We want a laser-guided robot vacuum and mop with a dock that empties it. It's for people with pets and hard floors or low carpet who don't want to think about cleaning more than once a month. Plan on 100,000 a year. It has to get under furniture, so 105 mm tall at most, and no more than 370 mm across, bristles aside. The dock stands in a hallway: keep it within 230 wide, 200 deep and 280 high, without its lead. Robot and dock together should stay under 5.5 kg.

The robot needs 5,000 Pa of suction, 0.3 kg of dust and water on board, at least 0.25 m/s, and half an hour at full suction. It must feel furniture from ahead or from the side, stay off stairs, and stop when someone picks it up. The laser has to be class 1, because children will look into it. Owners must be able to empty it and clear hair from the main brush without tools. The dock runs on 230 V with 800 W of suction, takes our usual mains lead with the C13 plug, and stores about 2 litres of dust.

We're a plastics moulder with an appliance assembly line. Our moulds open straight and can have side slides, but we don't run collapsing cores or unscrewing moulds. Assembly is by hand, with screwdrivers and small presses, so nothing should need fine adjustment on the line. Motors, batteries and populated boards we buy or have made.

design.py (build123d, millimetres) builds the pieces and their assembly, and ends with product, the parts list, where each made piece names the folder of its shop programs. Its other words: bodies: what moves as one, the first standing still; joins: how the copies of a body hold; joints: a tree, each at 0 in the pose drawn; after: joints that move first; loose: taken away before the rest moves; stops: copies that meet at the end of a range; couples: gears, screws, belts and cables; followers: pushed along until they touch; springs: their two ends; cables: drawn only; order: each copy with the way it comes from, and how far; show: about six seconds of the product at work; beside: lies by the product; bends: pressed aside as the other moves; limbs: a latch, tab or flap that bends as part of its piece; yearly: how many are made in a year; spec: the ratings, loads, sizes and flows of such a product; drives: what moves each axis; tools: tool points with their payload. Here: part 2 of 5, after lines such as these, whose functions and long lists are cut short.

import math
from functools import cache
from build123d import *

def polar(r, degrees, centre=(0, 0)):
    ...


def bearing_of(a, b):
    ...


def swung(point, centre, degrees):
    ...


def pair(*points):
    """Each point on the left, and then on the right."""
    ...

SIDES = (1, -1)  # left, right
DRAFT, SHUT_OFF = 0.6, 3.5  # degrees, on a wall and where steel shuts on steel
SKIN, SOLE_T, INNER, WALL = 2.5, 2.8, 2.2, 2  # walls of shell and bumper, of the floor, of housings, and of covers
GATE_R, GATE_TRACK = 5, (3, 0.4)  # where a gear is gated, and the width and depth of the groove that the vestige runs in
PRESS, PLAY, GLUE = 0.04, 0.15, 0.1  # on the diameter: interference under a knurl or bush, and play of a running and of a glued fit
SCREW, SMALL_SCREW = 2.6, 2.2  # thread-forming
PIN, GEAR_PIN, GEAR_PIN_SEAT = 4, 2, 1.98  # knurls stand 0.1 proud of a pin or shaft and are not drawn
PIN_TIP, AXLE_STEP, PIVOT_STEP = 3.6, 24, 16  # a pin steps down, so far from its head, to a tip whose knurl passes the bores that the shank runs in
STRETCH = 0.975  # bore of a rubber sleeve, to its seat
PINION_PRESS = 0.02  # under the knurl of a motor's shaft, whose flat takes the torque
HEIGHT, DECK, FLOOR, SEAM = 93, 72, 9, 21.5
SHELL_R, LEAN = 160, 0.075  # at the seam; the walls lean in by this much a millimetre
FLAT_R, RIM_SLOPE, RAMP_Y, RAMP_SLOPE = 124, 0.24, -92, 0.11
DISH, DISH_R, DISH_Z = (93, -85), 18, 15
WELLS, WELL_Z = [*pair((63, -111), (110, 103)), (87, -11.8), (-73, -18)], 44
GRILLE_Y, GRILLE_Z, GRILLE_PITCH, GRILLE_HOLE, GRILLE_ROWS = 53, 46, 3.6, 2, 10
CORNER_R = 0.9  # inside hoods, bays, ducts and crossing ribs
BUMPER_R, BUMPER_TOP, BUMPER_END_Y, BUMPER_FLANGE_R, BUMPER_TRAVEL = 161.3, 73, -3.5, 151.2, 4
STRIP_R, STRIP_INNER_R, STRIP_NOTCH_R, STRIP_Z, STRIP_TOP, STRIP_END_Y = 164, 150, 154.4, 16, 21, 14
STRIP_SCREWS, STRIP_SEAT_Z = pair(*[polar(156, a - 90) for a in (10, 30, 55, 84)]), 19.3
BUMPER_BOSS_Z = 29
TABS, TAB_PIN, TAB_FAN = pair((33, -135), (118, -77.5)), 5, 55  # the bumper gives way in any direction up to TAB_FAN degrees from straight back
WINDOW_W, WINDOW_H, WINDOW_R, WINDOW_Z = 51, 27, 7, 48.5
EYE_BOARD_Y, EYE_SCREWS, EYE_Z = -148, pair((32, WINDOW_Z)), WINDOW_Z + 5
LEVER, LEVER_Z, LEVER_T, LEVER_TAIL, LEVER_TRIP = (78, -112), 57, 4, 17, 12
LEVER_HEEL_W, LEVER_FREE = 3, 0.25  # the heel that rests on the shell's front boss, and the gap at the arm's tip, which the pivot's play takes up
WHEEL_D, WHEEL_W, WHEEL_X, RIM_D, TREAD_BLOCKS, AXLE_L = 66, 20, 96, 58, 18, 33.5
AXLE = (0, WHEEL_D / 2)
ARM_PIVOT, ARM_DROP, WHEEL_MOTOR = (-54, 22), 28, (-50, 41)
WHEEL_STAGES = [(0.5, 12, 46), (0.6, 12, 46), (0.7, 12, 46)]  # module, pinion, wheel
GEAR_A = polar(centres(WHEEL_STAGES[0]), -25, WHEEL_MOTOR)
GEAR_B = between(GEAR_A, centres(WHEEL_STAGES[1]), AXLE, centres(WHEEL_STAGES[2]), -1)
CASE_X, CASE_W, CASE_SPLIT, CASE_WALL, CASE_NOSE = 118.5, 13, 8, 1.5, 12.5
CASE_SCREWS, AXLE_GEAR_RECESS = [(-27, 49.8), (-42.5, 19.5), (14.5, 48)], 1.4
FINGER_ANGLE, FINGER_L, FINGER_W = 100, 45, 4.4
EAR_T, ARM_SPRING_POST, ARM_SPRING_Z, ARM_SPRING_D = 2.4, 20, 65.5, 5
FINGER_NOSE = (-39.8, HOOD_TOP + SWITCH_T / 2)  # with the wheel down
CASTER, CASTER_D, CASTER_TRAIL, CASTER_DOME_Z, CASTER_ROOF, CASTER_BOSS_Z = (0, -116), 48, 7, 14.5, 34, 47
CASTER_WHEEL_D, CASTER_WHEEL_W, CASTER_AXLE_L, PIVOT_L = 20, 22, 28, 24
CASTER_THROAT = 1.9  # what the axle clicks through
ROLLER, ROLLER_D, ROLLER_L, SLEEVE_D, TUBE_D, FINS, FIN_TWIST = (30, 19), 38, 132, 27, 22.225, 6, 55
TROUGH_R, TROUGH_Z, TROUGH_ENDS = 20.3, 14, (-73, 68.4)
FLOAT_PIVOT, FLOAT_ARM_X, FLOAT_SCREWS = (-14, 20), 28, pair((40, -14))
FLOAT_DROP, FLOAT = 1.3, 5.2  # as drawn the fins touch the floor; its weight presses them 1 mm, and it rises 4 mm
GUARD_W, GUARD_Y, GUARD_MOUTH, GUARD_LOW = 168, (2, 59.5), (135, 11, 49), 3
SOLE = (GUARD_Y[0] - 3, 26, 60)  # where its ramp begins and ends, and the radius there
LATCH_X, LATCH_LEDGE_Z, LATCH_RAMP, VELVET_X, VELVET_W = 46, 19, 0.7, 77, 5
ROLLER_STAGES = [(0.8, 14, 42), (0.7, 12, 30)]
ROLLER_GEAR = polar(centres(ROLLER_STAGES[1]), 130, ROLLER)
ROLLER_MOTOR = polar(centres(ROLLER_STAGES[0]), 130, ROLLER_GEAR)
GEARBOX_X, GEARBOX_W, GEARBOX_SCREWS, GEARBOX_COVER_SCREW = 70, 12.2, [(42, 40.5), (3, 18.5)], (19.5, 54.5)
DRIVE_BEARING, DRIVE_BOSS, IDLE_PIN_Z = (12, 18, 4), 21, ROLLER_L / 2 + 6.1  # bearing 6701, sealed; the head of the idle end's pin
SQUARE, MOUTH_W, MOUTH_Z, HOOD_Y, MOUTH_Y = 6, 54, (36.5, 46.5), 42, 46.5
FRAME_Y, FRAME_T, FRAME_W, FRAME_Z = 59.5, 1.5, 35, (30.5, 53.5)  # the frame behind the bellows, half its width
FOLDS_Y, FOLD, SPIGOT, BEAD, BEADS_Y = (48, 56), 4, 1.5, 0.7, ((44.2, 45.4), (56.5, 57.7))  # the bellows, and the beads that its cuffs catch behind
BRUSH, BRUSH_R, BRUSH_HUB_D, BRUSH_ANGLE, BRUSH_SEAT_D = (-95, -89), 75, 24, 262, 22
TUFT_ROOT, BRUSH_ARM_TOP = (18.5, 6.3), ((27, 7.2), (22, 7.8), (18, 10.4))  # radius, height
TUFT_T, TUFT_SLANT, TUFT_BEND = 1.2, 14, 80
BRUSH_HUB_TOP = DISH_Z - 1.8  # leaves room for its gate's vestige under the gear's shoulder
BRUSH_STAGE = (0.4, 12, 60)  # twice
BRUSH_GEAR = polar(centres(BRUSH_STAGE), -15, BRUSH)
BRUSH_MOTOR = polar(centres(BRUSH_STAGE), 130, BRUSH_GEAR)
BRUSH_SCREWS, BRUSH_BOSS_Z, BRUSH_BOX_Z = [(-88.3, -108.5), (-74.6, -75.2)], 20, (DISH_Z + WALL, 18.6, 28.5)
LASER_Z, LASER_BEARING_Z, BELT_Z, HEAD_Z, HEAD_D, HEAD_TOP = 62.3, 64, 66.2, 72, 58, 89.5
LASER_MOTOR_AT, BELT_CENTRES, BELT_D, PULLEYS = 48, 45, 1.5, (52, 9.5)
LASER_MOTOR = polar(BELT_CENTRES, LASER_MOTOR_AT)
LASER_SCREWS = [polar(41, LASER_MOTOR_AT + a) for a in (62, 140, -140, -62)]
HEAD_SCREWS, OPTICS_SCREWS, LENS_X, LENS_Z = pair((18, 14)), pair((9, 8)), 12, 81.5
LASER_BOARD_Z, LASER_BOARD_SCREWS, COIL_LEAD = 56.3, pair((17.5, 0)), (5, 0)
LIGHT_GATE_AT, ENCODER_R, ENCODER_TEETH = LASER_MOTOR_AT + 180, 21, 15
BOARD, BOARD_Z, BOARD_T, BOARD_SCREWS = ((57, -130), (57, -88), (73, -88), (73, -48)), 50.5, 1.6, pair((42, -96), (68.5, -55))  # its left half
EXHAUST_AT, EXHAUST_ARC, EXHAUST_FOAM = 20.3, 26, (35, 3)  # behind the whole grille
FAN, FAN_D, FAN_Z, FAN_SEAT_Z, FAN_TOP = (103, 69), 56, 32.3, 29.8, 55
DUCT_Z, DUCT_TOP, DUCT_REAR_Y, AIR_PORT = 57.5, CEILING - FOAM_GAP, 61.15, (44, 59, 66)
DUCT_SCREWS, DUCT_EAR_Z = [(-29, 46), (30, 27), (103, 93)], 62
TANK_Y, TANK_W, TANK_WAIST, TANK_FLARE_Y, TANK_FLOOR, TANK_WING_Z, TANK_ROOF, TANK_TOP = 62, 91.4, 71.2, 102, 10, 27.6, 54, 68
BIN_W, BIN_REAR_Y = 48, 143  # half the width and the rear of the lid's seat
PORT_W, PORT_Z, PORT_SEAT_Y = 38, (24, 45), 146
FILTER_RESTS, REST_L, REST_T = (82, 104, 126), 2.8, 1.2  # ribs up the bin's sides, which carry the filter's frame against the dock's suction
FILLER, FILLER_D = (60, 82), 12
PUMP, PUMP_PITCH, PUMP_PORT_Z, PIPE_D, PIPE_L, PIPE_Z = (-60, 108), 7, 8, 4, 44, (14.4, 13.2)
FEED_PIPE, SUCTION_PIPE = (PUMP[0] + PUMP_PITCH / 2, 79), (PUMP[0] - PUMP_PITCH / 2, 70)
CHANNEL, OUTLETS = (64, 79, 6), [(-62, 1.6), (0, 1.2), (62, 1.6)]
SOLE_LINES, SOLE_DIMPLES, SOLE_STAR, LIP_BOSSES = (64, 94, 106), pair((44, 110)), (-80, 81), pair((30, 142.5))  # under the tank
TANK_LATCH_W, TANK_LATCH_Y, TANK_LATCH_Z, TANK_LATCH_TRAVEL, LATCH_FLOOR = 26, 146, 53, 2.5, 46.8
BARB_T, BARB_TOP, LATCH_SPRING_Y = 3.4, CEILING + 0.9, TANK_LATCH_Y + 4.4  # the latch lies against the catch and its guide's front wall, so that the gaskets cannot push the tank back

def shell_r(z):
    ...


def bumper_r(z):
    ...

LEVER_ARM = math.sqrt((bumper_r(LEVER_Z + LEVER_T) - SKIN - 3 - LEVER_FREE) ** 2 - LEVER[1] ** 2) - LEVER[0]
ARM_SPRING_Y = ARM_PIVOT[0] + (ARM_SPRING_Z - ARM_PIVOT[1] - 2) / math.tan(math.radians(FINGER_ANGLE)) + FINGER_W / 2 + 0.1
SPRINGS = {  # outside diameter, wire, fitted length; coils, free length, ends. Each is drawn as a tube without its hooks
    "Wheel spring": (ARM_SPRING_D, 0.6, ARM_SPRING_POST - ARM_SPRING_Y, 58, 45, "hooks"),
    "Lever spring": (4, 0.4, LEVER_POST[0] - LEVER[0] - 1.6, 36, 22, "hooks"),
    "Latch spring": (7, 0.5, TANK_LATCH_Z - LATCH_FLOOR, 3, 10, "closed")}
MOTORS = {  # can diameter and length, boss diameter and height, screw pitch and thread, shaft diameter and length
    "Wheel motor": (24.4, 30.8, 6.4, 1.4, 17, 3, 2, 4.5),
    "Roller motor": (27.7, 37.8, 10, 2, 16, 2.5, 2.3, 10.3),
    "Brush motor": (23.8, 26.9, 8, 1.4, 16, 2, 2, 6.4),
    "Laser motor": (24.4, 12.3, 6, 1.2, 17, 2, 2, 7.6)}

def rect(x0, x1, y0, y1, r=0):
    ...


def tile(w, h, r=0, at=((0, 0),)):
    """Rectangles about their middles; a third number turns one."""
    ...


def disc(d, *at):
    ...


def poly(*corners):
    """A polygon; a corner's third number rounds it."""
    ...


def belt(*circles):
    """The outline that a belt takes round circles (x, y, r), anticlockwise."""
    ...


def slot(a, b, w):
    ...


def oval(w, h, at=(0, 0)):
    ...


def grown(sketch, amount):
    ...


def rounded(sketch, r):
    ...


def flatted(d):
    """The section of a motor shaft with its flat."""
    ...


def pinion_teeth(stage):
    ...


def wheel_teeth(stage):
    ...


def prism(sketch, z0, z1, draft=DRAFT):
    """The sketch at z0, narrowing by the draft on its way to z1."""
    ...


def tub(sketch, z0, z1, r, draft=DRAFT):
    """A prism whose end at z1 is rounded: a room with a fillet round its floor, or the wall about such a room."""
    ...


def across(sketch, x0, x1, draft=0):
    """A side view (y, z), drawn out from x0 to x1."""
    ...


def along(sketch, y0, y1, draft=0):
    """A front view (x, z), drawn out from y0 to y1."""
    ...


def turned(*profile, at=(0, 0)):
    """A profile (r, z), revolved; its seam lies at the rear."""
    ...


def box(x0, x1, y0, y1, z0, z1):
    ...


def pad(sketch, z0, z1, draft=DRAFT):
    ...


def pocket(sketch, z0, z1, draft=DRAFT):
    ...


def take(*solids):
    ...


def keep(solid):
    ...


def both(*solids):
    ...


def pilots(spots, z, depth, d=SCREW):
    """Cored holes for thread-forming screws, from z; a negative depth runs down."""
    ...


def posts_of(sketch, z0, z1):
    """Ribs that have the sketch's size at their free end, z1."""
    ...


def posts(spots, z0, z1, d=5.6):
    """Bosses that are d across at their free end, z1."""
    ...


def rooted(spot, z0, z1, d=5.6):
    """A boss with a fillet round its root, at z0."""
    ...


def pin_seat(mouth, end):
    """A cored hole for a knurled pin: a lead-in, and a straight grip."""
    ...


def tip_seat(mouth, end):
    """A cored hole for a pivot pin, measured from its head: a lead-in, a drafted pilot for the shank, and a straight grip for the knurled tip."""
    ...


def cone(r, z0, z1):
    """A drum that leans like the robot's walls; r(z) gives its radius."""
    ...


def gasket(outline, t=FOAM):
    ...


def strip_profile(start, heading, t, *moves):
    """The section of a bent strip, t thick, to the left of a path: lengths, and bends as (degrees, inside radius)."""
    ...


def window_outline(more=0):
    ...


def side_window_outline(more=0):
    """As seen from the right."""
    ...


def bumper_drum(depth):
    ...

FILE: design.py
def bumper_front():
    return prism(poly((-170, BUMPER_END_Y), (-170, -170), (170, -170), (170, BUMPER_END_Y), (155, BUMPER_END_Y), (149, BUMPER_END_Y - 7), (-149, BUMPER_END_Y - 7), (-155, BUMPER_END_Y)), STRIP_TOP, BUMPER_TOP + 1)


def make_bumper():
    low, under = STRIP_TOP + 0.1, BUMPER_TOP - WALL
    with BuildPart() as bumper:
        add(turned((bumper_r(low) - SKIN, low), (bumper_r(low), low), (bumper_r(26), 26), (bumper_r(BUMPER_TOP), BUMPER_TOP, 2.5), (BUMPER_FLANGE_R + 0.1, BUMPER_TOP, 0.8),
                   (BUMPER_FLANGE_R, under + 0.3), (bumper_r(under) - SKIN, under)))
        keep(bumper_front())
        bead = turned((BUMPER_R - 1, low), (BUMPER_R + 1.9, low), (BUMPER_R + 1.7, 24.6, 1.6), (BUMPER_R - 1, 26))
        add(bead & prism(rect(-170, 170, -170, BUMPER_END_Y - 5), STRIP_TOP, 30, 8))  # rubbing bead
        for x, y in STRIP_SCREWS:  # ribs up the wall, and short bosses under the window
            rib = slot((x, y), polar(bumper_r(low) - 1, bearing_of((0, 0), (x, y))), 4.8)
            add((posts_of(rib, under + 1, low) if abs(x) > WINDOW_W else prism(rib, BUMPER_BOSS_Z, low)) & bumper_drum(1))
        add([prism(disc(4.6, *STRIP_SCREWS), low, STRIP_SEAT_Z, 0), along(disc(5, *EYE_SCREWS), -160, EYE_BOARD_Y, DRAFT) & bumper_drum(1)])
        take(pilots(STRIP_SCREWS, STRIP_SEAT_Z, 8, SMALL_SCREW), along(disc(0.79 * SMALL_SCREW, *EYE_SCREWS), EYE_BOARD_Y, EYE_BOARD_Y - 5.8, 0.55))
        take(along(window_outline(0.2), -151, -165), Rot(0, 0, -90) * along(side_window_outline(0.2), -140, -165))
    return bumper.part


def pane(outline, back):
    """A pane that lies flush in the bumper, with a flange behind the wall."""
    with BuildPart() as glass:
        add((along(outline(0.05), back, -165, DRAFT) & bumper_drum(0)) - bumper_drum(SKIN + 1.1))
        add((along(outline(2), back, -165, DRAFT) & bumper_drum(SKIN)) - bumper_drum(SKIN + 1.1))
        take(along(outline(-1.5), back, -165, DRAFT) & bumper_drum(WALL))
    return glass.part


def make_front_window():
    return pane(window_outline, -150)


def make_side_window():
    return pane(side_window_outline, -141)


def make_eye_divider():
    """Stands between the two beacon receivers, so that each sees its own side"""
    return gasket(tile(4, 9, 1), 8)


def strip_inside(more=0):
    """The strip's inner edge, set back round the drop sensors and the wheel hoods."""
    fans = [poly((0, 0), polar(200, a - 90), polar(200, b - 90)) for a, b in ((-6, 6), (59.5, 81.5), (-81.5, -59.5))]
    return grown(disc(2 * STRIP_INNER_R) + [fan & disc(2 * STRIP_NOTCH_R) for fan in fans], more)


def tab_outline(x, y):
    """A tab with a fan-shaped opening: the springs centre its point on the pin, and a blow from ahead or from either side pushes it off."""
    fan = [(x, y), *[polar(BUMPER_TRAVEL - 0.15, TAB_FAN * k / 2 - 90, (x, y)) for k in range(-2, 3)]]
    room = lambda r: belt(*[(*spot, r) for spot in fan])
    arm = slot(fan[3], polar(160, bearing_of((0, 0), (x, y))), 10)
    return ((room(5) + arm) & disc(2 * STRIP_INNER_R + 2)) - room(TAB_PIN / 2 + 0.15)


def make_bumper_strip():
    with BuildPart() as strip:
        add(turned((0, STRIP_Z), (STRIP_R - 2, STRIP_Z), (STRIP_R - 0.1, STRIP_Z + 1.6), (STRIP_R, STRIP_TOP), (0, STRIP_TOP)))
        keep(prism(rect(-170, 170, -170, STRIP_END_Y), STRIP_TOP, STRIP_Z))
        take(prism(strip_inside(), STRIP_Z, STRIP_TOP), prism((disc(2 * STRIP_R - 4) - strip_inside(1.6)) & rect(-170, 170, -170, STRIP_END_Y - 1.6), STRIP_TOP, STRIP_Z + WALL, 0))
        add([prism(tab_outline(x, y), STRIP_TOP - WALL, STRIP_TOP, 0) for x, y in TABS])
        pad(disc(7, *STRIP_SCREWS), STRIP_Z + 1, STRIP_SEAT_Z, 0)
        take(prism(disc(4.7, *STRIP_SCREWS), STRIP_Z, STRIP_SEAT_Z - 1.4, 0), prism(disc(2.4, *STRIP_SCREWS), STRIP_Z, STRIP_SEAT_Z, 0))
    return strip.part


def make_bumper_lever():
    """Pushes the bumper out with its arm, and trips a switch with its tail. Its heel stops it, so that it lets go of a bumper that is pushed away sideways"""
    boss_x, boss_face = abs(WELLS[0][0]) - LEVER[0], WELLS[0][1] - 3 - LEVER[1]
    heel = rect(boss_x - 2.5, -1, boss_face - LEVER_HEEL_W, boss_face, 1)
    outline = belt((0, 0, 4.4), (LEVER_ARM, 0, 3)) + rect(-1.6, 1.6, 0, LEVER_TAIL + 2.5, 1) + disc(3.4, (-1.1, LEVER_TRIP)) + heel
    with BuildPart() as lever:
        pad(outline - disc(TAB_PIN + 0.35), 0, LEVER_T / 2, 0)
        pocket(belt((7, 0, 2.2), (LEVER_ARM - 1, 0, 1.4)), LEVER_T / 2, 0.8, 0)
        pocket(rect(-2, 2, LEVER_TAIL - 2.2, LEVER_TAIL + 3), LEVER_T / 2, 0.8, 0)
        pocket(disc(1.3, (0, LEVER_TAIL)), 0, 1, 0)  # the spring's eye
        mirror(about=Plane.XY)
    return lever.part


# ---------------------------------------------------------------- drive wheels
# The gear case is drawn as seen from the left, (y, z)

def motor_screws(name, centre, toward):
    return [polar(MOTORS[name][4] / 2, bearing_of(centre, toward) + a, centre) for a in (90, -90)]


def motor_holes(name, centre, toward):
    _, _, boss, _, _, thread, _, _ = MOTORS[name]
    return disc(boss + 0.1, centre) + disc(thread + 0.2, *motor_screws(name, centre, toward))


def case_outline(less=0):
    return belt(*[(*at, r - less) for at, r in ((ARM_PIVOT, 5), (CASE_SCREWS[1], 3.9), (GEAR_B, 16.7), (AXLE, 19.3), (CASE_SCREWS[2], 3.9), (WHEEL_MOTOR, 13))])


def gate_track(centre, z, way):
    """A ring groove in a face at z, opposite a gear's gate."""
    width, depth = GATE_TRACK
    return prism(disc(2 * GATE_R + width, centre) - disc(2 * GATE_R - width, centre), z, z + way * depth, 30)

def make_left_gear_case():
    finger = slot(polar(27, FINGER_ANGLE, ARM_PIVOT), polar(FINGER_L, FINGER_ANGLE, ARM_PIVOT), FINGER_W) + disc(3, swung(FINGER_NOSE, ARM_PIVOT, ARM_DROP))
    eye = (ARM_SPRING_Y - FINGER_W / 2 - 0.2, ARM_SPRING_Z)
    with BuildPart() as case:
        pad(case_outline(), CASE_SPLIT, 0)
        pad(finger, CASE_SPLIT, 0.2)  # takes the spring, stops the drop and trips the switch
        take(prism(tile(8, 8, at=[(eye[0], eye[1] + 1.4)]), 0, CASE_SPLIT - EAR_T), prism(disc(1.6, eye), 0, CASE_SPLIT, 0))  # the spring's ear
        take(tub(case_outline(CASE_WALL), CASE_SPLIT, CASE_WALL, CASE_WALL / 2))
        add([posts(CASE_SCREWS, 1, CASE_SPLIT, 5), posts([ARM_PIVOT], 1, CASE_SPLIT, 7.4), posts([GEAR_B], 1, 4.4, 5), prism(disc(11.4, AXLE), 0, -CASE_NOSE),
             prism(disc(4.4, GEAR_A, GEAR_B), 0, -2.6, 0)])
        take(prism(disc(8 - PRESS, AXLE), CASE_WALL, CASE_WALL - 4, 0), prism(disc(8 - PRESS, AXLE), -CASE_NOSE, 4 - CASE_NOSE, 0), prism(disc(7, AXLE), 0, -CASE_NOSE),
             prism(disc(GEAR_PIN_SEAT, GEAR_A, GEAR_B), -1.6, 5, 0), prism(disc(PIN + PLAY + 0.1, ARM_PIVOT), CASE_SPLIT, 0), pilots(CASE_SCREWS, CASE_SPLIT, -6.5, SMALL_SCREW),
             prism(motor_holes("Wheel motor", WHEEL_MOTOR, GEAR_A), 0, CASE_WALL, 0), gate_track(GEAR_A, CASE_WALL, -1))
    return case.part


def make_left_gear_lid():
    inner = CASE_W - CASE_WALL
    with BuildPart() as lid:
        pad(case_outline(), CASE_SPLIT, CASE_W)
        take(tub(rounded(case_outline(CASE_WALL) - disc(7, *CASE_SCREWS) - disc(8.6, ARM_PIVOT), 0.9), CASE_SPLIT, inner, CASE_WALL / 2))
        add([rooted(GEAR_A, inner, CASE_SPLIT - 0.2, 5), prism(disc(9, AXLE), inner, inner - 0.1, 0), rooted(WHEEL_MOTOR, inner, 5, 3)])  # they keep the gears in mesh
        take(prism(disc(4.7, *CASE_SCREWS), CASE_W, CASE_SPLIT + 1.6), prism(disc(2.4, *CASE_SCREWS), CASE_SPLIT, CASE_W, 0), prism(disc(7.2, ARM_PIVOT), CASE_W, CASE_W - 1.3, 0),
             prism(disc(PIN + PLAY, ARM_PIVOT), CASE_SPLIT, CASE_W, 0), prism(disc(GEAR_PIN + 0.1, GEAR_A, GEAR_B), CASE_W, CASE_SPLIT - 1))
    return lid.part


def make_right_gear_case():
    return mirror(make_left_gear_case(), Plane.XY)


def make_right_gear_lid():
    return mirror(make_left_gear_lid(), Plane.XY)


def pinion(stage, z0, z1, shaft):
    with BuildPart() as gear:
        pad(pinion_teeth(stage), z0, z1, 0)
        pocket(flatted(shaft - PINION_PRESS), z0, z1, 0)
    return gear.part


def compound_gear(stage, next_stage, wheel, small):
    """A wheel and the next stage's pinion in one, each between two heights."""
    with BuildPart() as gear:
        pad(wheel_teeth(stage), *wheel, 0)
        pad(pinion_teeth(next_stage), *small, 0)
        pocket(disc(GEAR_PIN + 0.1), min(*wheel, *small), max(*wheel, *small), 0)
    return gear.part


def make_wheel_pinion():
    return pinion(WHEEL_STAGES[0], 1.7, 4.5, 2)


def make_first_gear():
    return compound_gear(*WHEEL_STAGES[:2], (1.7, 4.3), (4.3, 7.6))


def make_second_gear():
    return compound_gear(*WHEEL_STAGES[1:], (4.6, 7.4), (7.4, 11.3))


def make_axle_gear():
    with BuildPart() as gear:
        pad(wheel_teeth(WHEEL_STAGES[2]), 7.8, 11.2, 0)
        pad(disc(8.4), 7.8, CASE_WALL + 0.15)
        take(prism(disc(PIN_TIP - PRESS), 0, 11.2, 0), prism(disc(25) - disc(10.5), 11.2, 11.2 - AXLE_GEAR_RECESS, 0))
    return gear.part


def pin_profile(length, step):
    """The head stands on z = 0; the shank is knurled where it is pressed in."""
    tip = PIN_TIP / 2
    return (0, -length), (tip - 0.3, -length), (tip, 0.6 - length), (tip, -step), (PIN / 2, 0.5 - step), (PIN / 2, 0), (3.4, 0), (3.4, 0.8), (3.1, 1.1), (0, 1.1)


def headed_pin(length, step):
    with BuildPart() as pin:
        add(turned(*pin_profile(length, step)))
    return pin.part


def make_wheel_axle():
    return headed_pin(AXLE_L, AXLE_STEP)


def make_pivot_pin():
    return headed_pin(PIVOT_L, PIVOT_STEP)


def splines(more=0):
    return tile(2.8 + more, 2.4 + more, at=[(*polar(RIM_D / 2 - 0.8, a), a) for a in range(30, 360, 60)])


def make_wheel_hub():
    """Its hollow side runs round the gear case's nose, as a labyrinth."""
    boss = CASE_X - CASE_NOSE - WHEEL_X - 0.2
    between_ribs = disc(RIM_D - 2 * INNER - 0.7) - (disc(30.8) - disc(26.7)) - disc(8.9) - tile(RIM_D, 1.2, at=[(0, 0, 60 * k) for k in range(3)])
    with BuildPart() as hub:
        pad(disc(RIM_D) + splines(), WHEEL_W, 0)
        pocket(disc(RIM_D - 2 * INNER), WHEEL_W, boss - 1)
        add([posts([(0, 0)], 1, boss, 8.4), prism(disc(30.6), 1, WHEEL_W - 3, 1) - prism(disc(27.4), WHEEL_W - 3, 1, 1)])
        take(tub(rounded(between_ribs, INNER / 2 + 0.3), boss - 1, INNER, INNER / 2, 1.5), pin_seat(0, boss))
    return hub.part


def make_tyre():
    root, half = WHEEL_D / 2 - 2.2, WHEEL_W / 2
    with BuildPart() as tyre:
        add([prism(disc(2 * root), half, z) for z in (0, WHEEL_W)])
        for row, z in enumerate((0, WHEEL_W)):
            block = prism(poly((root - 1, -3.7), (WHEEL_D / 2, -2.9), (WHEEL_D / 2, 2.9), (root - 1, 3.7)) & disc(WHEEL_D), half, z)
            add([Rot(0, 0, 360 * (k + row / 2) / TREAD_BLOCKS) * block for k in range(TREAD_BLOCKS)])
        pocket(disc(RIM_D * STRETCH) + splines(-0.1), WHEEL_W, 0)
    return tyre.part


def coil(outer, wire, length):
    with BuildPart() as spring:
        pad(disc(outer) - disc(outer - 2 * wire), 0, length, 0)
    return spring.part


def make_wheel_spring():
    return coil(*SPRINGS["Wheel spring"][:3])


def make_lever_spring():
    return coil(*SPRINGS["Lever spring"][:3])


def make_latch_spring():
    return coil(*SPRINGS["Latch spring"][:3])


# ---------------------------------------------------------------- caster

def caster_dome(wall):
    rings = [(CASTER_D - 2 * wall, 0, CASTER_DOME_Z), (32 - 2.8 * wall, CASTER_TRAIL - 1, 6.5)]
    return loft([Pos(0, y, z + wall) * disc(d) for d, y, z in rings], mode=Mode.PRIVATE)


def make_caster_cup():
    r, w, top = CASTER_WHEEL_D / 2, CASTER_WHEEL_W / 2, CASTER_ROOF - 0.2
    fork = rect(-w - 0.4, w + 0.4, CASTER_TRAIL - r - 0.9, CASTER_TRAIL + r + 0.9, 3)
    head, end, lip = CASTER_BOSS_Z + 0.1, CASTER_AXLE_L / 2 + 0.15, CASTER_THROAT / 2
    keyhole = Pos(CASTER_TRAIL, r) * (disc(GEAR_PIN + 0.04) + poly((-lip, 0), (-lip, -0.9), (-1.5, -5), (1.5, -5), (lip, -0.9), (lip, 0)))  # the axle snaps in, and the wheel pulls out for cleaning
    with BuildPart() as cup:
        add([caster_dome(0), prism(disc(CASTER_D), CASTER_DOME_Z, top - 5, 1)])
        take(caster_dome(INNER), prism(disc(CASTER_D - 3.9), top - 5, CASTER_DOME_Z + INNER, 1))
        add([prism(grown(fork, INNER) + tile(CASTER_AXLE_L + 4, 6, at=[(0, CASTER_TRAIL)]), 7, 2 * r + 3) & (caster_dome(0.4) + prism(disc(CASTER_D - 3), CASTER_DOME_Z, top)), prism(disc(8.4), 2 * r + 2, top, 1)])
        take(prism(fork, 5, 2 * r + 1.2), Pos(0, 0, head) * tip_seat(head - top, PIVOT_L + 0.2), across(keyhole, -end - 1, end + 1) & prism(rect(-end - 0.1, end + 0.1, 0, 2 * CASTER_TRAIL), 4, r + 2))
    return cup.part


def make_caster_wheel():
    r, w = CASTER_WHEEL_D / 2, CASTER_WHEEL_W / 2
    with BuildPart() as wheel:
        with BuildSketch(Plane.XZ):
            with BuildLine():
                ThreePointArc((r - 3.5, w), (r, 0), (r - 3.5, -w))
                Polyline((r - 3.5, -w), (0, -w), (0, w), (r - 3.5, w))
            make_face()
        revolve(axis=Axis.Z)
        add([prism(disc(2 * r - 9.4) - disc(5), z, z / 10) for z in (w, -w)], mode=Mode.SUBTRACT)
        add([prism(disc(GEAR_PIN + 0.3), z, 0, 0.55) for z in (w, -w)], mode=Mode.SUBTRACT)
    return wheel.part


# ---------------------------------------------------------------- main roller

def trough(r, x0, x1, low):
    arch = belt((*ROLLER, r), (ROLLER[0], -30, r + 0.6))
    return across(arch, x0 - 1, x1 + 1) & prism(rect(x0, x1, -10, 70), low, 60)


def cap_arch():
    """The roller's end cap rises into it; its legs lean for the mould's shut-off."""
    return across(belt((*ROLLER, 6.05), (ROLLER[0], 0, 7.2)), TROUGH_ENDS[0] - 3, TROUGH_ENDS[0] + 2)


def roller_mouth(more=0):
    return rect(-MOUTH_W / 2 - more, MOUTH_W / 2 + more, MOUTH_Z[0] - more, MOUTH_Z[1] + more, 2 + more)


def neck(more, y0, y1):
    """The spigot where it stands on the trough."""
    w = MOUTH_W / 2 + more + 0.1
    return along(rect(-w - 0.2, w + 0.2, 20, MOUTH_Z[1] + more, 2 + more), y0 - 1, y1 + 1) & prism(rect(-w, w, y0, y1), 30, 50)


def make_roller_housing():
    (x0, x1), (y, z), (pivot_y, pivot_z) = TROUGH_ENDS, ROLLER, FLOAT_PIVOT
    hood, hood_z = rect(-MOUTH_W / 2 - 3, MOUTH_W / 2 + 3, y - 6, HOOD_Y, 2.7), z + 10
    tail = pivot_y - 1.04 / math.sin(math.radians(FLOAT))  # meets the chassis at the top of the float
    with BuildPart() as housing:
        add([trough(TROUGH_R + 1.7, x0 - 1.6, GEARBOX_X - 0.02, TROUGH_Z), prism(hood, hood_z, MOUTH_Z[1] + 0.5 + INNER), along(roller_mouth(SPIGOT), MOUTH_Y - 1, FOLDS_Y[0]),
             neck(SPIGOT, HOOD_Y - 1, MOUTH_Y - 0.3), neck(SPIGOT + BEAD, *BEADS_Y[0])])
        add(both(prism(rect(FLOAT_ARM_X + 0.6, FLOAT_ARM_X + 3.8, tail, 10), TROUGH_Z, pivot_z + 4), across(disc(5, FLOAT_PIVOT), FLOAT_ARM_X + 2, 37.2),
                 prism(rect(LATCH_X - 6, LATCH_X + 6, 5.6, 55.4), TROUGH_Z, LATCH_LEDGE_Z)))
        for sy, sz in GEARBOX_SCREWS:
            add(across(belt((sy, sz, 2.8), (sy, -10, 3.4)), 55, 72) & prism(rect(58, GEARBOX_X - 0.02, -10, 70), TROUGH_Z, 60) - trough(TROUGH_R, 50, 80, 0))
        add(prism(rect(58.5, 61, 3, 10), TROUGH_Z, 21))
        room = trough(TROUGH_R, x0, x1, TROUGH_Z - 0.01)
        take(room.fillet(CORNER_R, room.edges().filter_by(lambda edge: edge.bounding_box().size.X < 1 and (edge @ 0.5).Z > TROUGH_Z)), prism(grown(hood, -INNER), hood_z, MOUTH_Z[1] + 0.5))
        pocket(rect(-MOUTH_W / 2 - 0.4, MOUTH_W / 2 + 0.4, HOOD_Y - 6, HOOD_Y - 0.2, 1), hood_z, MOUTH_Z[0] + 2.2)  # the mouth's lower lip ends in a land
        take(across(belt((y, z, DRIVE_BOSS / 2 + 0.2), (y, 0, DRIVE_BOSS / 2 + 0.5)), x1 - 2, x1 + 3), cap_arch(), along(roller_mouth(), HOOD_Y - 3.6, FOLDS_Y[0], 0),
             across(disc(0.79 * SCREW, *GEARBOX_SCREWS), GEARBOX_X, GEARBOX_X - 9.5, 0.55))
    return housing.part


def bellows(more):
    """Two deep folds."""
    start, end = FOLDS_Y
    return loft([Pos(0, start + k * (end - start) / 4, 0) * (Plane.XZ.location * roller_mouth(more + k % 2 * FOLD)) for k in range(5)], ruled=True, mode=Mode.PRIVATE)


def bellows_core():
    bore = SPIGOT - 0.2
    cuffs = [along(roller_mouth(bore), HOOD_Y, FOLDS_Y[0]), along(roller_mouth(bore), FOLDS_Y[1], FRAME_Y)]
    return bellows(bore) + cuffs + [along(roller_mouth(SPIGOT + BEAD), y0 - 0.1, y1 + 0.1) for y0, y1 in BEADS_Y]


def make_roller_duct():
    """A bellows that follows the floating housing. Each cuff is stretched over a spigot, and its groove catches the spigot's bead"""
    with BuildPart() as duct:
        add([bellows(SPIGOT + 1.1), along(roller_mouth(SPIGOT + 1.6), HOOD_Y + 0.3, FOLDS_Y[0]), along(roller_mouth(SPIGOT + 1.6), FOLDS_Y[1], FRAME_Y)])
        take(bellows_core(), box(-40, 40, HOOD_Y, MOUTH_Y + 0.2, 20, MOUTH_Z[0] + 2))
    return duct.part


def make_duct_frame():
    """Closes the notch in the tank's bay, between the bellows and the tank's gasket. Its wings stand in two slots, and the air duct keeps it down"""
    w, rear, (y0, y1), (z0, z1) = FRAME_W, FRAME_Y + FRAME_T, BEADS_Y[1], FRAME_Z
    taper = (z1 - z0) * math.tan(math.radians(DRAFT))  # the wings follow their slots' draft, and bear all the way up
    wing = poly((FRAME_Y - 1.85, z0), (FRAME_Y - 0.15, z0), (FRAME_Y - 0.15, z1), (FRAME_Y - 1.85 - taper, z1))
    with BuildPart() as frame:
        add([along(rect(-w, w, *FRAME_Z) + rect(-6, 6, FRAME_Z[1] - 1, DUCT_Z - 0.15), FRAME_Y, rear), along(roller_mouth(SPIGOT), y0, FRAME_Y), along(roller_mouth(SPIGOT + BEAD), y1, y0, 25),
             *both(box(w - FRAME_T, w, FRAME_Y - 1.8, FRAME_Y, *FRAME_Z), across(wing, w - FRAME_T, w + 3.6))])
        take(along(roller_mouth(), y0, rear))
    return frame.part


def make_inlet_seal():
    return gasket(roller_mouth(3.5) - roller_mouth())


def gearbox_outline(less=0):
    circles = ((ROLLER, 13.1), (GEARBOX_SCREWS[0], 3.6), (GEARBOX_COVER_SCREW, 3.6), (ROLLER_MOTOR, 14), (GEARBOX_SCREWS[1], 3.6))
    return belt(*[(*at, r - less) for at, r in circles]) + disc(2 * (19.6 - less), ROLLER_GEAR)


def make_roller_gearbox():
    top, (_, outer, width) = GEARBOX_W - CASE_WALL, DRIVE_BEARING
    with BuildPart() as case:
        pad(gearbox_outline(), top, 0)
        take(tub(gearbox_outline(CASE_WALL), top, CASE_WALL, CASE_WALL / 2))
        add([posts([*GEARBOX_SCREWS, GEARBOX_COVER_SCREW], 1, top, 5.4), prism(disc(DRIVE_BOSS, ROLLER), 0, CASE_WALL - width - 1)])
        take(prism(disc(outer - PRESS, ROLLER), CASE_WALL - width, CASE_WALL, 0), prism(disc(outer - 2, ROLLER), -width, CASE_WALL, 0), prism(disc(3, *GEARBOX_SCREWS), top, 0), pilots([GEARBOX_COVER_SCREW], top, -8),
             prism(motor_holes("Roller motor", ROLLER_MOTOR, ROLLER_GEAR) + disc(GEAR_PIN_SEAT, ROLLER_GEAR), 0, CASE_WALL, 0))
    return case.part


def make_roller_gearbox_cover():
    top = GEARBOX_W - CASE_WALL
    with BuildPart() as cover:
        pad(gearbox_outline(), top, GEARBOX_W, 0)
        pad(disc(3.4, polar(-7.5, bearing_of(ROLLER, ROLLER_GEAR), ROLLER)), top, 6.2)  # keeps the drive gear in
        pad(disc(5, ROLLER_GEAR), GEARBOX_W, GEARBOX_W + 3, 0)  # carries the pin's other end
        take(prism(disc(2.9, *GEARBOX_SCREWS, GEARBOX_COVER_SCREW), top, GEARBOX_W, 0), prism(disc(GEAR_PIN + 0.05, ROLLER_GEAR), top, GEARBOX_W + 2, 0), gate_track(ROLLER_GEAR, top, 1))
    return cover.part


def make_roller_pinion():
    with BuildPart() as gear:
        add(pinion(ROLLER_STAGES[0], 6.3, 10.3, 2.3))
        pad(disc(5) - flatted(2.3 - PINION_PRESS), 6.3, 2.4, 0)  # keeps it in mesh
    return gear.part


def make_roller_gear():
    return compound_gear(*ROLLER_STAGES, (6.5, 10.4), (1.7, 6.5))


def make_roller_drive_gear():
    with BuildPart() as gear:
        pad(wheel_teeth(ROLLER_STAGES[1]), 1.7, 6, 0)
        pad(disc(DRIVE_BEARING[0] + 1.6), 1.7, CASE_WALL, 0)  # bears on the inner ring
        pad(disc(DRIVE_BEARING[0] + PRESS), CASE_WALL, -3, 0)
        pocket(tile(SQUARE + 0.3, SQUARE + 0.3, 0.6), -3, 4.4)
    return gear.part


# The roller's pieces lie along z, with the roller's middle at z = 0 and the drive at +z
def make_roller_tube():
    with BuildPart() as tube:
        pad(disc(TUBE_D) - disc(TUBE_D - 2), 2 - ROLLER_L / 2, ROLLER_L / 2 - 2, 0)
    return tube.part


def make_roller_sleeve():
    half = ROLLER_L / 2 - 2
    fin = poly((SLEEVE_D / 2 - 1, -1.2), (ROLLER_D / 2, -0.5), (ROLLER_D / 2, 0.5), (SLEEVE_D / 2 - 1, 1.2)).face()
    with BuildPart() as sleeve:
        helix = Solid.extrude_linear_with_rotation(fin, (0, 0, 0), (0, 0, half), FIN_TWIST)
        pad(disc(SLEEVE_D), 0, half, 0)
        add([Rot(0, 0, 360 * k / FINS) * helix for k in range(FINS)])
        mirror(about=Plane.XY)
        pocket(disc(TUBE_D * STRETCH), -half, half, 0)
    return sleeve.part


def roller_plug():
    end = ROLLER_L / 2
    add([prism(disc(SLEEVE_D), end - 2, end, 0), prism(disc(TUBE_D - 2 - GLUE), end - 2, end - 10)])
    pocket(disc(TUBE_D - 5.6), end - 10, end - 2, 1)


def make_roller_drive_plug():
    with BuildPart() as plug:
        roller_plug()
        pad(tile(SQUARE, SQUARE, 0.8), ROLLER_L / 2, ROLLER_L / 2 + 5.2)
        pocket(disc(3), ROLLER_L / 2 - 2, ROLLER_L / 2 + 3.6)
    return plug.part


def make_roller_idle_plug():
    with BuildPart() as plug:
        roller_plug()
        pad(disc(7.8), ROLLER_L / 2 - 2, IDLE_PIN_Z - PIVOT_L)
        take(Pos(0, 0, IDLE_PIN_Z) * tip_seat(IDLE_PIN_Z - ROLLER_L / 2, PIVOT_L))
    return plug.part


def make_roller_end_cap():
    start = ROLLER_L / 2 + 2
    with BuildPart() as cap:
        pad(disc(12), start, start + 9, 1)
        take(prism(disc(8 - PRESS), start, start + 4, 0), prism(disc(7.5), start + 4, start + 7.4, 3))
    return cap.part


def make_hair_seal():
    with BuildPart() as felt:
        pad(disc(16) - disc(PIN), ROLLER_L / 2, ROLLER_L / 2 + 2, 0)
    return felt.part


def guard_sole(lift):
    front, rear = GUARD_Y
    return across(poly((SOLE[0], FLOOR + 0.7 + lift), (SOLE[1], GUARD_LOW + lift, SOLE[2]), (48, GUARD_LOW + lift, 40), (rear + 3, GUARD_LOW + 2.5 + lift), (rear + 3, 40), (front - 3, 40)), -100, 100)


def guard_hooks():
    """Where each hook's arm stands, and the way that its barb points."""
    return [(side * LATCH_X, y, way) for side in SIDES for y, way in ((5.5, 1), (55.5, -1))]


def latch_taper(x, y):
    """The sides of a latch and of the slot that its barb is cored through."""
    return prism(rect(x - 5.6, x + 5.6, y - 2.1, y + 3), 0, 24, SHUT_OFF)


def latch_slot(x, y):
    return latch_taper(x, y) & box(-GUARD_W, GUARD_W, 0, y + 0.3, 0, LATCH_LEDGE_Z + 0.05 + LATCH_RAMP)


def make_guard():
    w, y0, y1 = GUARD_MOUTH
    plan, mouth = rect(-GUARD_W / 2, GUARD_W / 2, *GUARD_Y, 1.5), rect(-w / 2, w / 2, y0, y1, 0.5)
    cap_end = ROLLER_L / 2 + 11.2
    with BuildPart() as guard:
        add(prism(plan, TROUGH_Z, 0) & guard_sole(0))
        take(prism(rect(1.3 - GUARD_W / 2, GUARD_W / 2 - 1.3, GUARD_Y[0] + 1.4, GUARD_Y[1] - 1.4), TROUGH_Z, 0) & guard_sole(INNER))
        add([s & guard_sole(1) for s in (prism(rect(-w / 2 - 1.5, w / 2 + 1.5, y0 - 2.2, y1 + 2.4), 0, TROUGH_Z), prism(rect(-cap_end - 1.5, -cap_end, ROLLER[0] - 6, ROLLER[0] + 6), 0, ROLLER[1]),
                                         prism(rect(1 - cap_end, 3 - cap_end, ROLLER[0] - 4, ROLLER[0] + 4), 0, ROLLER[1] - 6))])
        take(prism(mouth, 0, TROUGH_Z + 1), across(belt((*ROLLER, DRIVE_BOSS / 2 + 0.3), (ROLLER[0], 30, DRIVE_BOSS / 2 + 0.5)), w / 2 - 1, w / 2 + 2),
             box(-w / 2 - 2, 1 - w / 2, ROLLER[0] - 8.2, ROLLER[0] + 8.2, ROLLER[1] - 8.2, 15))
        for x, y, way in guard_hooks():
            ledge, ramp = LATCH_LEDGE_Z + 0.05, LATCH_RAMP * (way < 0)  # a pull on the grips opens the latches
            hook = poly(*[(y + way * dy, z) for dy, z in ((-0.2, 2), (0, ledge - ramp / 8), (0.8, ledge + ramp), (0.8, ledge + 1.2), (-0.4, ledge + 3.2), (-1.1, ledge + 3.2), (-1.6, 2))])
            if way < 0:  # the latches stand free in a slot
                take(latch_slot(x, y))
            else:
                add(prism(rect(x - 5, x + 5, y - 1, y + 1.2), 0, TROUGH_Z) & guard_sole(0.5))
            sides = latch_taper(x, y) if way < 0 else prism(rect(x - 5, x + 5, y - 3, y + 3), 0, 30)
            add(across(hook, x - 6, x + 6) & sides & guard_sole(0.5))
        add(both(prism(rect(LATCH_X - 10.5, LATCH_X + 10.5, GUARD_Y[1] - 3.4, GUARD_Y[1] - 0.2, 1), GUARD_LOW + 2.4, GUARD_LOW - 1, 0)))  # the latches' finger grips
    return guard.part


def make_scraper_lip():
    """Lines the rear of the guard's mouth, wipes the floor and leads the dirt up the roller."""
    with BuildPart() as lip:
        pad(rect(0.5 - GUARD_MOUTH[0] / 2, GUARD_MOUTH[0] / 2 - 0.5, 0, TROUGH_Z - 3, 0.5), 0, 0.8, 0)
    return lip.part


def velvet_moves():
    """Down the guard's ramp, round its bend and along its sole."""
    ramp = bearing_of((SOLE[0], FLOOR + 0.7), (SOLE[1], GUARD_LOW))
    return ramp, (8, (-ramp, SOLE[2]), 11.5)


def velvet_start():
    ramp, moves = velvet_moves()
    return polar(-1, ramp + 90, polar(-moves[0] - SOLE[2] * math.tan(math.radians(-ramp / 2)), ramp, (SOLE[1], GUARD_LOW)))


def make_velvet_strip():
    ramp, moves = velvet_moves()
    with BuildPart() as strip:
        add(across(strip_profile(velvet_start(), ramp, 1, *moves), -VELVET_W / 2, VELVET_W / 2))
    return strip.part


# ---------------------------------------------------------------- side brush

def brush_box_outline(more):
    return belt(*[(*at, r + more) for at, r in ((BRUSH, 12.8), (BRUSH_GEAR, 12.8), (BRUSH_MOTOR, 11))])


def brush_box_holes():
    """For the chassis's two bosses: a hole that locates, and a slot toward it that takes up their distance."""
    near, far = BRUSH_SCREWS
    return disc(5.1, near) + slot(*[polar(way * 0.3, bearing_of(near, far), far) for way in SIDES], 5.1)


def make_brush_gear_plate():
    low, top, _ = BRUSH_BOX_Z
    with BuildPart() as plate:
        pad(brush_box_outline(1.5) + disc(7.8, *BRUSH_SCREWS), low, top, 0)
        add([prism(disc(BRUSH_SEAT_D - 0.5, BRUSH) - disc(BRUSH_SEAT_D - 3.4, BRUSH), low, DISH_Z, 0), prism(disc(10.8, BRUSH), low, DISH_Z - 1, 2)])
        take(prism(brush_box_holes() + disc(GEAR_PIN_SEAT, BRUSH_GEAR), low, top, 0), prism(disc(7.2, BRUSH), DISH_Z - 1, top))
    return plate.part


def make_brush_gear_cover():
    _, low, top = BRUSH_BOX_Z
    with BuildPart() as cover:
        add([tub(brush_box_outline(1.5), low, top, CASE_WALL), prism(disc(7.8, *BRUSH_SCREWS), low, BRUSH_BOSS_Z + 1.2, 0)])
        take(tub(brush_box_outline(0.1), low, top - CASE_WALL, CASE_WALL / 2), prism(disc(4.6, *BRUSH_SCREWS), top, BRUSH_BOSS_Z + 1.2), prism(brush_box_holes(), low, BRUSH_BOSS_Z + 0.04, 0))
        pad(disc(4.6, BRUSH_GEAR), top - 1, 24.8, 0)
        pad(disc(3, polar(2.2, bearing_of(BRUSH, BRUSH_GEAR) - 90, BRUSH)), top - 1, 21.9)  # takes the brush's upward thrust, beside the motor's screw
        take(prism(disc(2.4, *BRUSH_SCREWS) + motor_holes("Brush motor", BRUSH_MOTOR, BRUSH_GEAR), low, top, 0), prism(disc(GEAR_PIN + 0.05, BRUSH_GEAR), 24, 27.4, 0))
    return cover.part


def make_brush_pinion():
    return pinion(BRUSH_STAGE, 22.1, 25.4, 2)


def make_brush_gear():
    return compound_gear(BRUSH_STAGE, BRUSH_STAGE, (22.1, 24.6), (BRUSH_BOX_Z[1] + 0.15, 22.1))


def make_brush_drive_gear():
    low = BRUSH_BOX_Z[1] + 0.15
    with BuildPart() as gear:
        pad(wheel_teeth(BRUSH_STAGE), low, 21.7, 0)
        add([prism(disc(7), low, DISH_Z - 1.2, 0), prism(tile(4.9, 4.9, 0.8), DISH_Z - 1.2, 9.8)])
        take(pilots([(0, 0)], 9.8, 8, SMALL_SCREW))
    return gear.part


def tuft_plan():
    return prism(poly((TUFT_ROOT[0], -2), (BRUSH_R, -3.2), (BRUSH_R, 3.2), (TUFT_ROOT[0], 2)), -10, 10, 0)


def tuft_groove():
    """Under an arm; a tuft is rooted in it."""
    start = polar(TUFT_T, 90 - TUFT_SLANT, TUFT_ROOT)
    a, b = polar(-2, -TUFT_SLANT, start), polar(12, -TUFT_SLANT, start)
    return along(poly(a, (a[0], 0), (b[0], 0), b), -5, 5) & tuft_plan()


def make_brush_hub():
    r, top = BRUSH_HUB_D / 2, BRUSH_HUB_TOP
    with BuildPart() as hub:
        add(turned((0, 6.4), (4, 6.4), (r - 0.2, 8.5, 3), (r, 11.5), (r - INNER, 11.5), (r - INNER - 0.1, 9.8), (4.4, 8.4), (4.3, top), (0, top)))
        arm = along(poly((r - 1.5, 11), (r - 1.5, 8.2), (17, 7.2), (21, 4.2), (27, 3.7), *BRUSH_ARM_TOP), -4, 4) & prism(rect(0, 30, -3.6, 3.6), 11, 0)
        add([Rot(0, 0, 120 * k) * arm for k in range(3)])
        take(*[Rot(0, 0, 120 * k) * tuft_groove() for k in range(3)], prism(tile(5, 5, 0.6), top, 9.8), prism(disc(2.4), 5, 10, 0), prism(disc(4.6), 6, 8.3, 0))
    return hub.part


def make_tuft():
    """A flat bundle of bristles, as the floor bends it: left straight, its tip would lie 8 mm lower."""
    straight = TUFT_ROOT[1] / math.sin(math.radians(TUFT_SLANT)) - (TUFT_BEND + TUFT_T) * math.tan(math.radians(TUFT_SLANT / 2))
    with BuildPart() as tuft:
        add(along(strip_profile(polar(-2, -TUFT_SLANT, TUFT_ROOT), -TUFT_SLANT, TUFT_T, straight + 2, (TUFT_SLANT, TUFT_BEND), 30), -5, 5))
        keep(tuft_plan())
    return tuft.part


# ---------------------------------------------------------------- laser, about the turret's axis

def make_laser_base():
    outline = belt((0, 0, 29), (*LASER_MOTOR, 13.5)) + [slot((0, 0), spot, 9) for spot in LASER_SCREWS]
    with BuildPart() as base:
        pad(outline, LASER_Z - INNER, LASER_Z, 0)
        add([prism(disc(19.6), LASER_Z, LASER_BEARING_Z, 2), prism(disc(17 - GLUE), LASER_BEARING_Z, LASER_BEARING_Z + 5.4),
             prism(disc(4.8, *LASER_BOARD_SCREWS), LASER_Z - INNER, LASER_BOARD_Z + BOARD_T, 0), prism(disc(4.6, *LASER_BOARD_SCREWS), LASER_Z, LASER_Z + INNER, 0)])
        take(pilots(LASER_BOARD_SCREWS, LASER_BOARD_Z + BOARD_T, 5.4, SMALL_SCREW))
        take(prism(disc(13.6), LASER_Z - INNER, LASER_BEARING_Z + 3.8), prism(disc(5) + oval(1.6, 5.2, COIL_LEAD), LASER_Z, LASER_BEARING_Z + 6, 0),
             prism(disc(2.9, *LASER_SCREWS) + motor_holes("Laser motor", LASER_MOTOR, (0, 0)) + tile(7, 4, at=[(*polar(ENCODER_R, LIGHT_GATE_AT), LIGHT_GATE_AT)]), LASER_Z - INNER, LASER_Z, 0))
    return base.part


def groove(d, z):
    """The points of a pulley's vee, going up."""
    r, half = d / 2, BELT_D / 2
    return [(r + 1, z - 1.9), (r + 1, z - 1.2), (r - half, z - 0.4), (r - half, z + 0.4), (r + 1, z + 1.2), (r + 1, z + 1.9)]


def make_laser_rotor():
    rim, seat, deck = PULLEYS[0] / 2, LASER_BEARING_Z + 5, HEAD_Z - 1.4
    with BuildPart() as rotor:
        add(turned((3, HEAD_Z), (3, deck + 0.2), (11.4, deck + 0.2), (11.6, seat), (13 + GLUE / 2, seat), (13 + GLUE, seat - 5), (14.7, seat - 5), (14.8, deck, 0.7), (rim - 2.6, deck, 0.7),
                   (rim - 2.5, BELT_Z - 1.9), *groove(PULLEYS[0], BELT_Z), (rim + 1, deck), (HEAD_D / 2, deck), (HEAD_D / 2, HEAD_Z)))
        add([Rot(0, 0, 360 * k / ENCODER_TEETH) * prism(rect(ENCODER_R - 0.6, ENCODER_R + 0.6, -2.2 + (k == 0), 2.2), deck, LASER_Z + 1) for k in range(ENCODER_TEETH)])
        add([posts(HEAD_SCREWS, HEAD_Z, HEAD_TOP - 4, 4.8), posts(OPTICS_SCREWS, HEAD_Z, HEAD_Z + 5, 4.8)])
        take(pilots(HEAD_SCREWS, HEAD_TOP - 4, -7, SMALL_SCREW), pilots(OPTICS_SCREWS, HEAD_Z + 5, -5.8, SMALL_SCREW), prism(oval(1.6, 3.4, COIL_LEAD), deck, HEAD_Z, 0))
    return rotor.part


def lens_pins():
    return along(disc(8, *pair((LENS_X, LENS_Z))), -21, -32)


def make_laser_cover():
    r = HEAD_D / 2
    with BuildPart() as cover:
        add(turned((0, HEAD_TOP), (r - 0.3, HEAD_TOP, 2), (r, HEAD_Z), (r - 1.4, HEAD_Z), (r - 1.7, HEAD_TOP - 1.4, 0.7), (0, HEAD_TOP - 1.4)))
        add(posts(HEAD_SCREWS, HEAD_TOP - 1, HEAD_TOP - 4, 7))
        take(prism(disc(4.6, *HEAD_SCREWS), HEAD_TOP, HEAD_TOP - 2.6, 0), prism(disc(2.4, *HEAD_SCREWS), HEAD_TOP - 5, HEAD_TOP, 0), lens_pins())
    return cover.part


def make_laser_pulley():
    with BuildPart() as pulley:
        add(turned((0, BELT_Z - 1.9), *groove(PULLEYS[1], BELT_Z), (0, BELT_Z + 1.9)))
        pocket(flatted(2 - PINION_PRESS), BELT_Z - 2, BELT_Z + 2, 0)
    return pulley.part


# ---------------------------------------------------------------- fan's seat and duct

def make_fan_seat():
    with BuildPart() as seat:
        add(turned((16, FAN_SEAT_Z), (26.3, FAN_SEAT_Z), (26.4, FAN_SEAT_Z + 7), (23 * STRETCH + 0.07, FAN_SEAT_Z + 7), (23 * STRETCH, FAN_Z), (16, FAN_Z)))
    return seat.part


def make_fan_seal():
    return gasket(disc(38) - disc(28), 3)


def air_port(more=0):
    w, z0, z1 = AIR_PORT
    return rect(-w / 2 - more, w / 2 + more, z0 - more, z1 + more, 1 + more)

def duct_plan(less):
    left, right, front, rear, r = less - AIR_PORT[0] / 2 - 3.5, FAN[0] + 20 - less, 32 + less, DUCT_REAR_Y - less, 19.5 - less
    return poly((left, front, 3.5 - less), (right, front, r), (right, FAN[1] + 20 - less, r), (2 * FAN[0] - right, FAN[1] + 20 - less, r), (2 * FAN[0] - right, rear, 1 + less), (left, rear, 0.5 + less / 2))


def duct_ears():
    return Sketch() + [slot(spot, toward, 7.6) for spot, toward in zip(DUCT_SCREWS, ((-20, 46), (30, 36), FAN))]


def make_air_duct():
    with BuildPart() as duct:
        pad(duct_plan(0), DUCT_TOP, DUCT_Z - 0.01)
        pad(disc(38, FAN), DUCT_Z, FAN_TOP + 2, 0)
        pad(duct_ears(), DUCT_EAR_Z, DUCT_Z - 0.01)
        take(tub(duct_plan(1.6), DUCT_TOP, DUCT_Z + 1.5, CORNER_R), prism(disc(28.4, FAN), DUCT_Z - 1, DUCT_Z + 2, 0), along(air_port(), DUCT_REAR_Y - 3, DUCT_REAR_Y + 1), prism(disc(5.4, *DUCT_SCREWS), DUCT_Z - 1, DUCT_EAR_Z - 1.6),
             prism(disc(2.9, *DUCT_SCREWS), DUCT_Z, DUCT_EAR_Z, 0))
    return duct.part


def make_duct_gasket():
    return gasket(duct_plan(0.1) - duct_plan(3))


def make_duct_seal():
    return gasket(air_port(2.2) - air_port())


def exhaust_path():
    """Where the foam's outer face starts, its heading, and its way round the wall."""
    r = shell_r(GRILLE_Z) - SKIN
    return polar(-2, -EXHAUST_ARC / 2, swung((0, 0), (0, r), -EXHAUST_ARC / 2)), -EXHAUST_ARC / 2, (2, (EXHAUST_ARC, r - EXHAUST_FOAM[1]), 2)


def make_exhaust_foam():
    (start, heading, moves), (height, t) = exhaust_path(), EXHAUST_FOAM
    with BuildPart() as foam:
        pad(strip_profile(start, heading, t, *moves), -height / 2, height / 2, 0)
    return foam.part


# ---------------------------------------------------------------- tank

def tank_drum(wall, z0, z1):
    return cone(lambda z: shell_r(z) - wall, z0, z1)


def tank_sole(lift):
    z = TANK_FLOOR + lift
    return turned((0, z), (FLAT_R, z), (SHELL_R - lift, SEAM - 3.4 + lift * 0.9), (SHELL_R - lift + 0.05, SEAM), (0, SEAM))


def wing_plan(less):
    return rect(less - TANK_W + 0.15, TANK_W - 0.15 - less, TANK_Y + 0.15 + less, 175, 3.35 - less)


def channel_outline(more):
    x, y, w = CHANNEL
    return slot((-x, y), (x, y), w + 2 * more)


def make_tank_base():
    lip = poly((-42, 128), (42, 128), (33, 159), (-33, 159)) & disc(2 * SHELL_R - 4)
    cells = grown(lip, -1.5) - tile(1.4, 40, at=[(10.4 * (i + 0.5), 144) for i in range(-3, 3)]) - tile(90, 1.4, at=[(0, 138), (0, 147)])
    with BuildPart() as base:
        add(prism(wing_plan(0), SEAM, 0) & tank_sole(0))
        add((prism(lip, SEAM, TANK_FLOOR + 2.5) - prism(cells, TANK_FLOOR + 2.5, SEAM)) - tank_sole(0.5))  # ribbed rear lip
        take(prism(wing_plan(INNER), SEAM, 0) & tank_sole(INNER))
        # Ribs that locate the body while it is welded on
        ribs = tile(8, 1.6, at=pair((TANK_W - 3, 90))) + tile(1.6, 8, at=pair((FILLER[0], TANK_Y + 3), (FILLER[0], 145)))
        add([prism(ribs, TANK_FLOOR, SEAM) & prism(wing_plan(1), SEAM, 0) & tank_sole(1), prism(ribs, TANK_FLOOR, SEAM + 1.5) & prism(wing_plan(INNER + 0.2), SEAM + 2, SEAM, 0) & tank_drum(INNER + 0.2, SEAM, TANK_ROOF)])
        pad(channel_outline(3.6), TANK_FLOOR + 1, TANK_FLOOR + 4.4)
        take(prism(channel_outline(2.1), TANK_FLOOR, TANK_FLOOR + 1.2, 0), prism(channel_outline(0), TANK_FLOOR, TANK_FLOOR + 2.8, 0), prism(disc(2.5, FEED_PIPE), TANK_FLOOR, PIPE_Z[0], 0))
        # The feed pipe is glued into a socket, down to its shoulder, before the body is welded on
        r = (PIPE_D + GLUE) / 2
        add(turned((r, PIPE_Z[0]), (r + 1.7, PIPE_Z[0]), (r + 1.6, SEAM - 0.5), (r + 0.6, SEAM - 0.5), (r + 0.05, SEAM - 1.5), at=FEED_PIPE))
        # Marks on the sole: the lines of its channels, a line round its edge, two dimples and a star; bosses and gussets on its rim
        x, y0, y1 = SOLE_LINES
        lines = [slot((-x, y0), (x, y0), 8), slot((0, y0), (0, y1), 7), slot((0, y1), (x / 2, y1), 7)]
        panel, edge = lines[0] + lines[1:], rounded(disc(2 * FLAT_R - 3) & rect(3 - TANK_W, TANK_W - 3, TANK_Y + 3, 200), 4)
        star = Sketch() + [tile(7, 0.9, at=[(*SOLE_STAR, a)]) for a in (0, 60, 120)]
        pocket((panel - grown(panel, -0.9)) + (edge - grown(edge, -0.9)) + star + disc(2.4, *SOLE_DIMPLES), TANK_FLOOR, TANK_FLOOR + 0.3, 0)
        add((prism(disc(6.4, *LIP_BOSSES), SEAM, TANK_FLOOR + 2.5) - prism(disc(3, *LIP_BOSSES), TANK_FLOOR + 2.5, SEAM)) - tank_sole(0.5))
        add(both(*[Rot(0, 0, a) * prism(rect(FLAT_R + 2, FLAT_R + 13, -0.7, 0.7), SEAM, TANK_FLOOR + 1) - tank_sole(0.5) for a in (50, 55, 60)]))
    return base.part


def make_channel_cover():
    with BuildPart() as cover:
        pad(channel_outline(2) - [disc(d, (x, CHANNEL[1])) for x, d in OUTLETS], TANK_FLOOR, TANK_FLOOR + 1.2, 0)
    return cover.part


def bin_room():
    w, tip, t = BIN_W - 1, BIN_W - 1 - REST_L, REST_T / 2
    ribs = [corner for y in FILTER_RESTS for corner in ((w, y - t, 1.6), (tip, y - t, 0.5), (tip, y + t, 0.5), (w, y + t, 1.6))]
    half = [(w, TANK_Y + 2.3, 1.8), *ribs, (w, BIN_REAR_Y - 1, 1.8)]
    return tub(poly(*half, *[(-x, *rest) for x, *rest in reversed(half)]), TANK_ROOF, SEAM + INNER, INNER / 2)


def tank_inlet():
    return along(roller_mouth(), TANK_Y - 20, TANK_Y + 3)


def port_recess():
    (z0, z1), w = PORT_Z, PORT_W / 2
    return [along(rect(-w - 0.3, w + 0.3, z0 - 0.3, z1 + 0.3, 1.5), 175, PORT_SEAT_Y), along(rect(4 - w, w - 4, z0 + 2, z1 - 6, 1.5), PORT_SEAT_Y, BIN_REAR_Y - 1.5)]


def finger_notch():
    w = TANK_LATCH_W / 2 - 1.8
    return rect(-w, w, TANK_LATCH_Y + BARB_T + 1.8, 165)
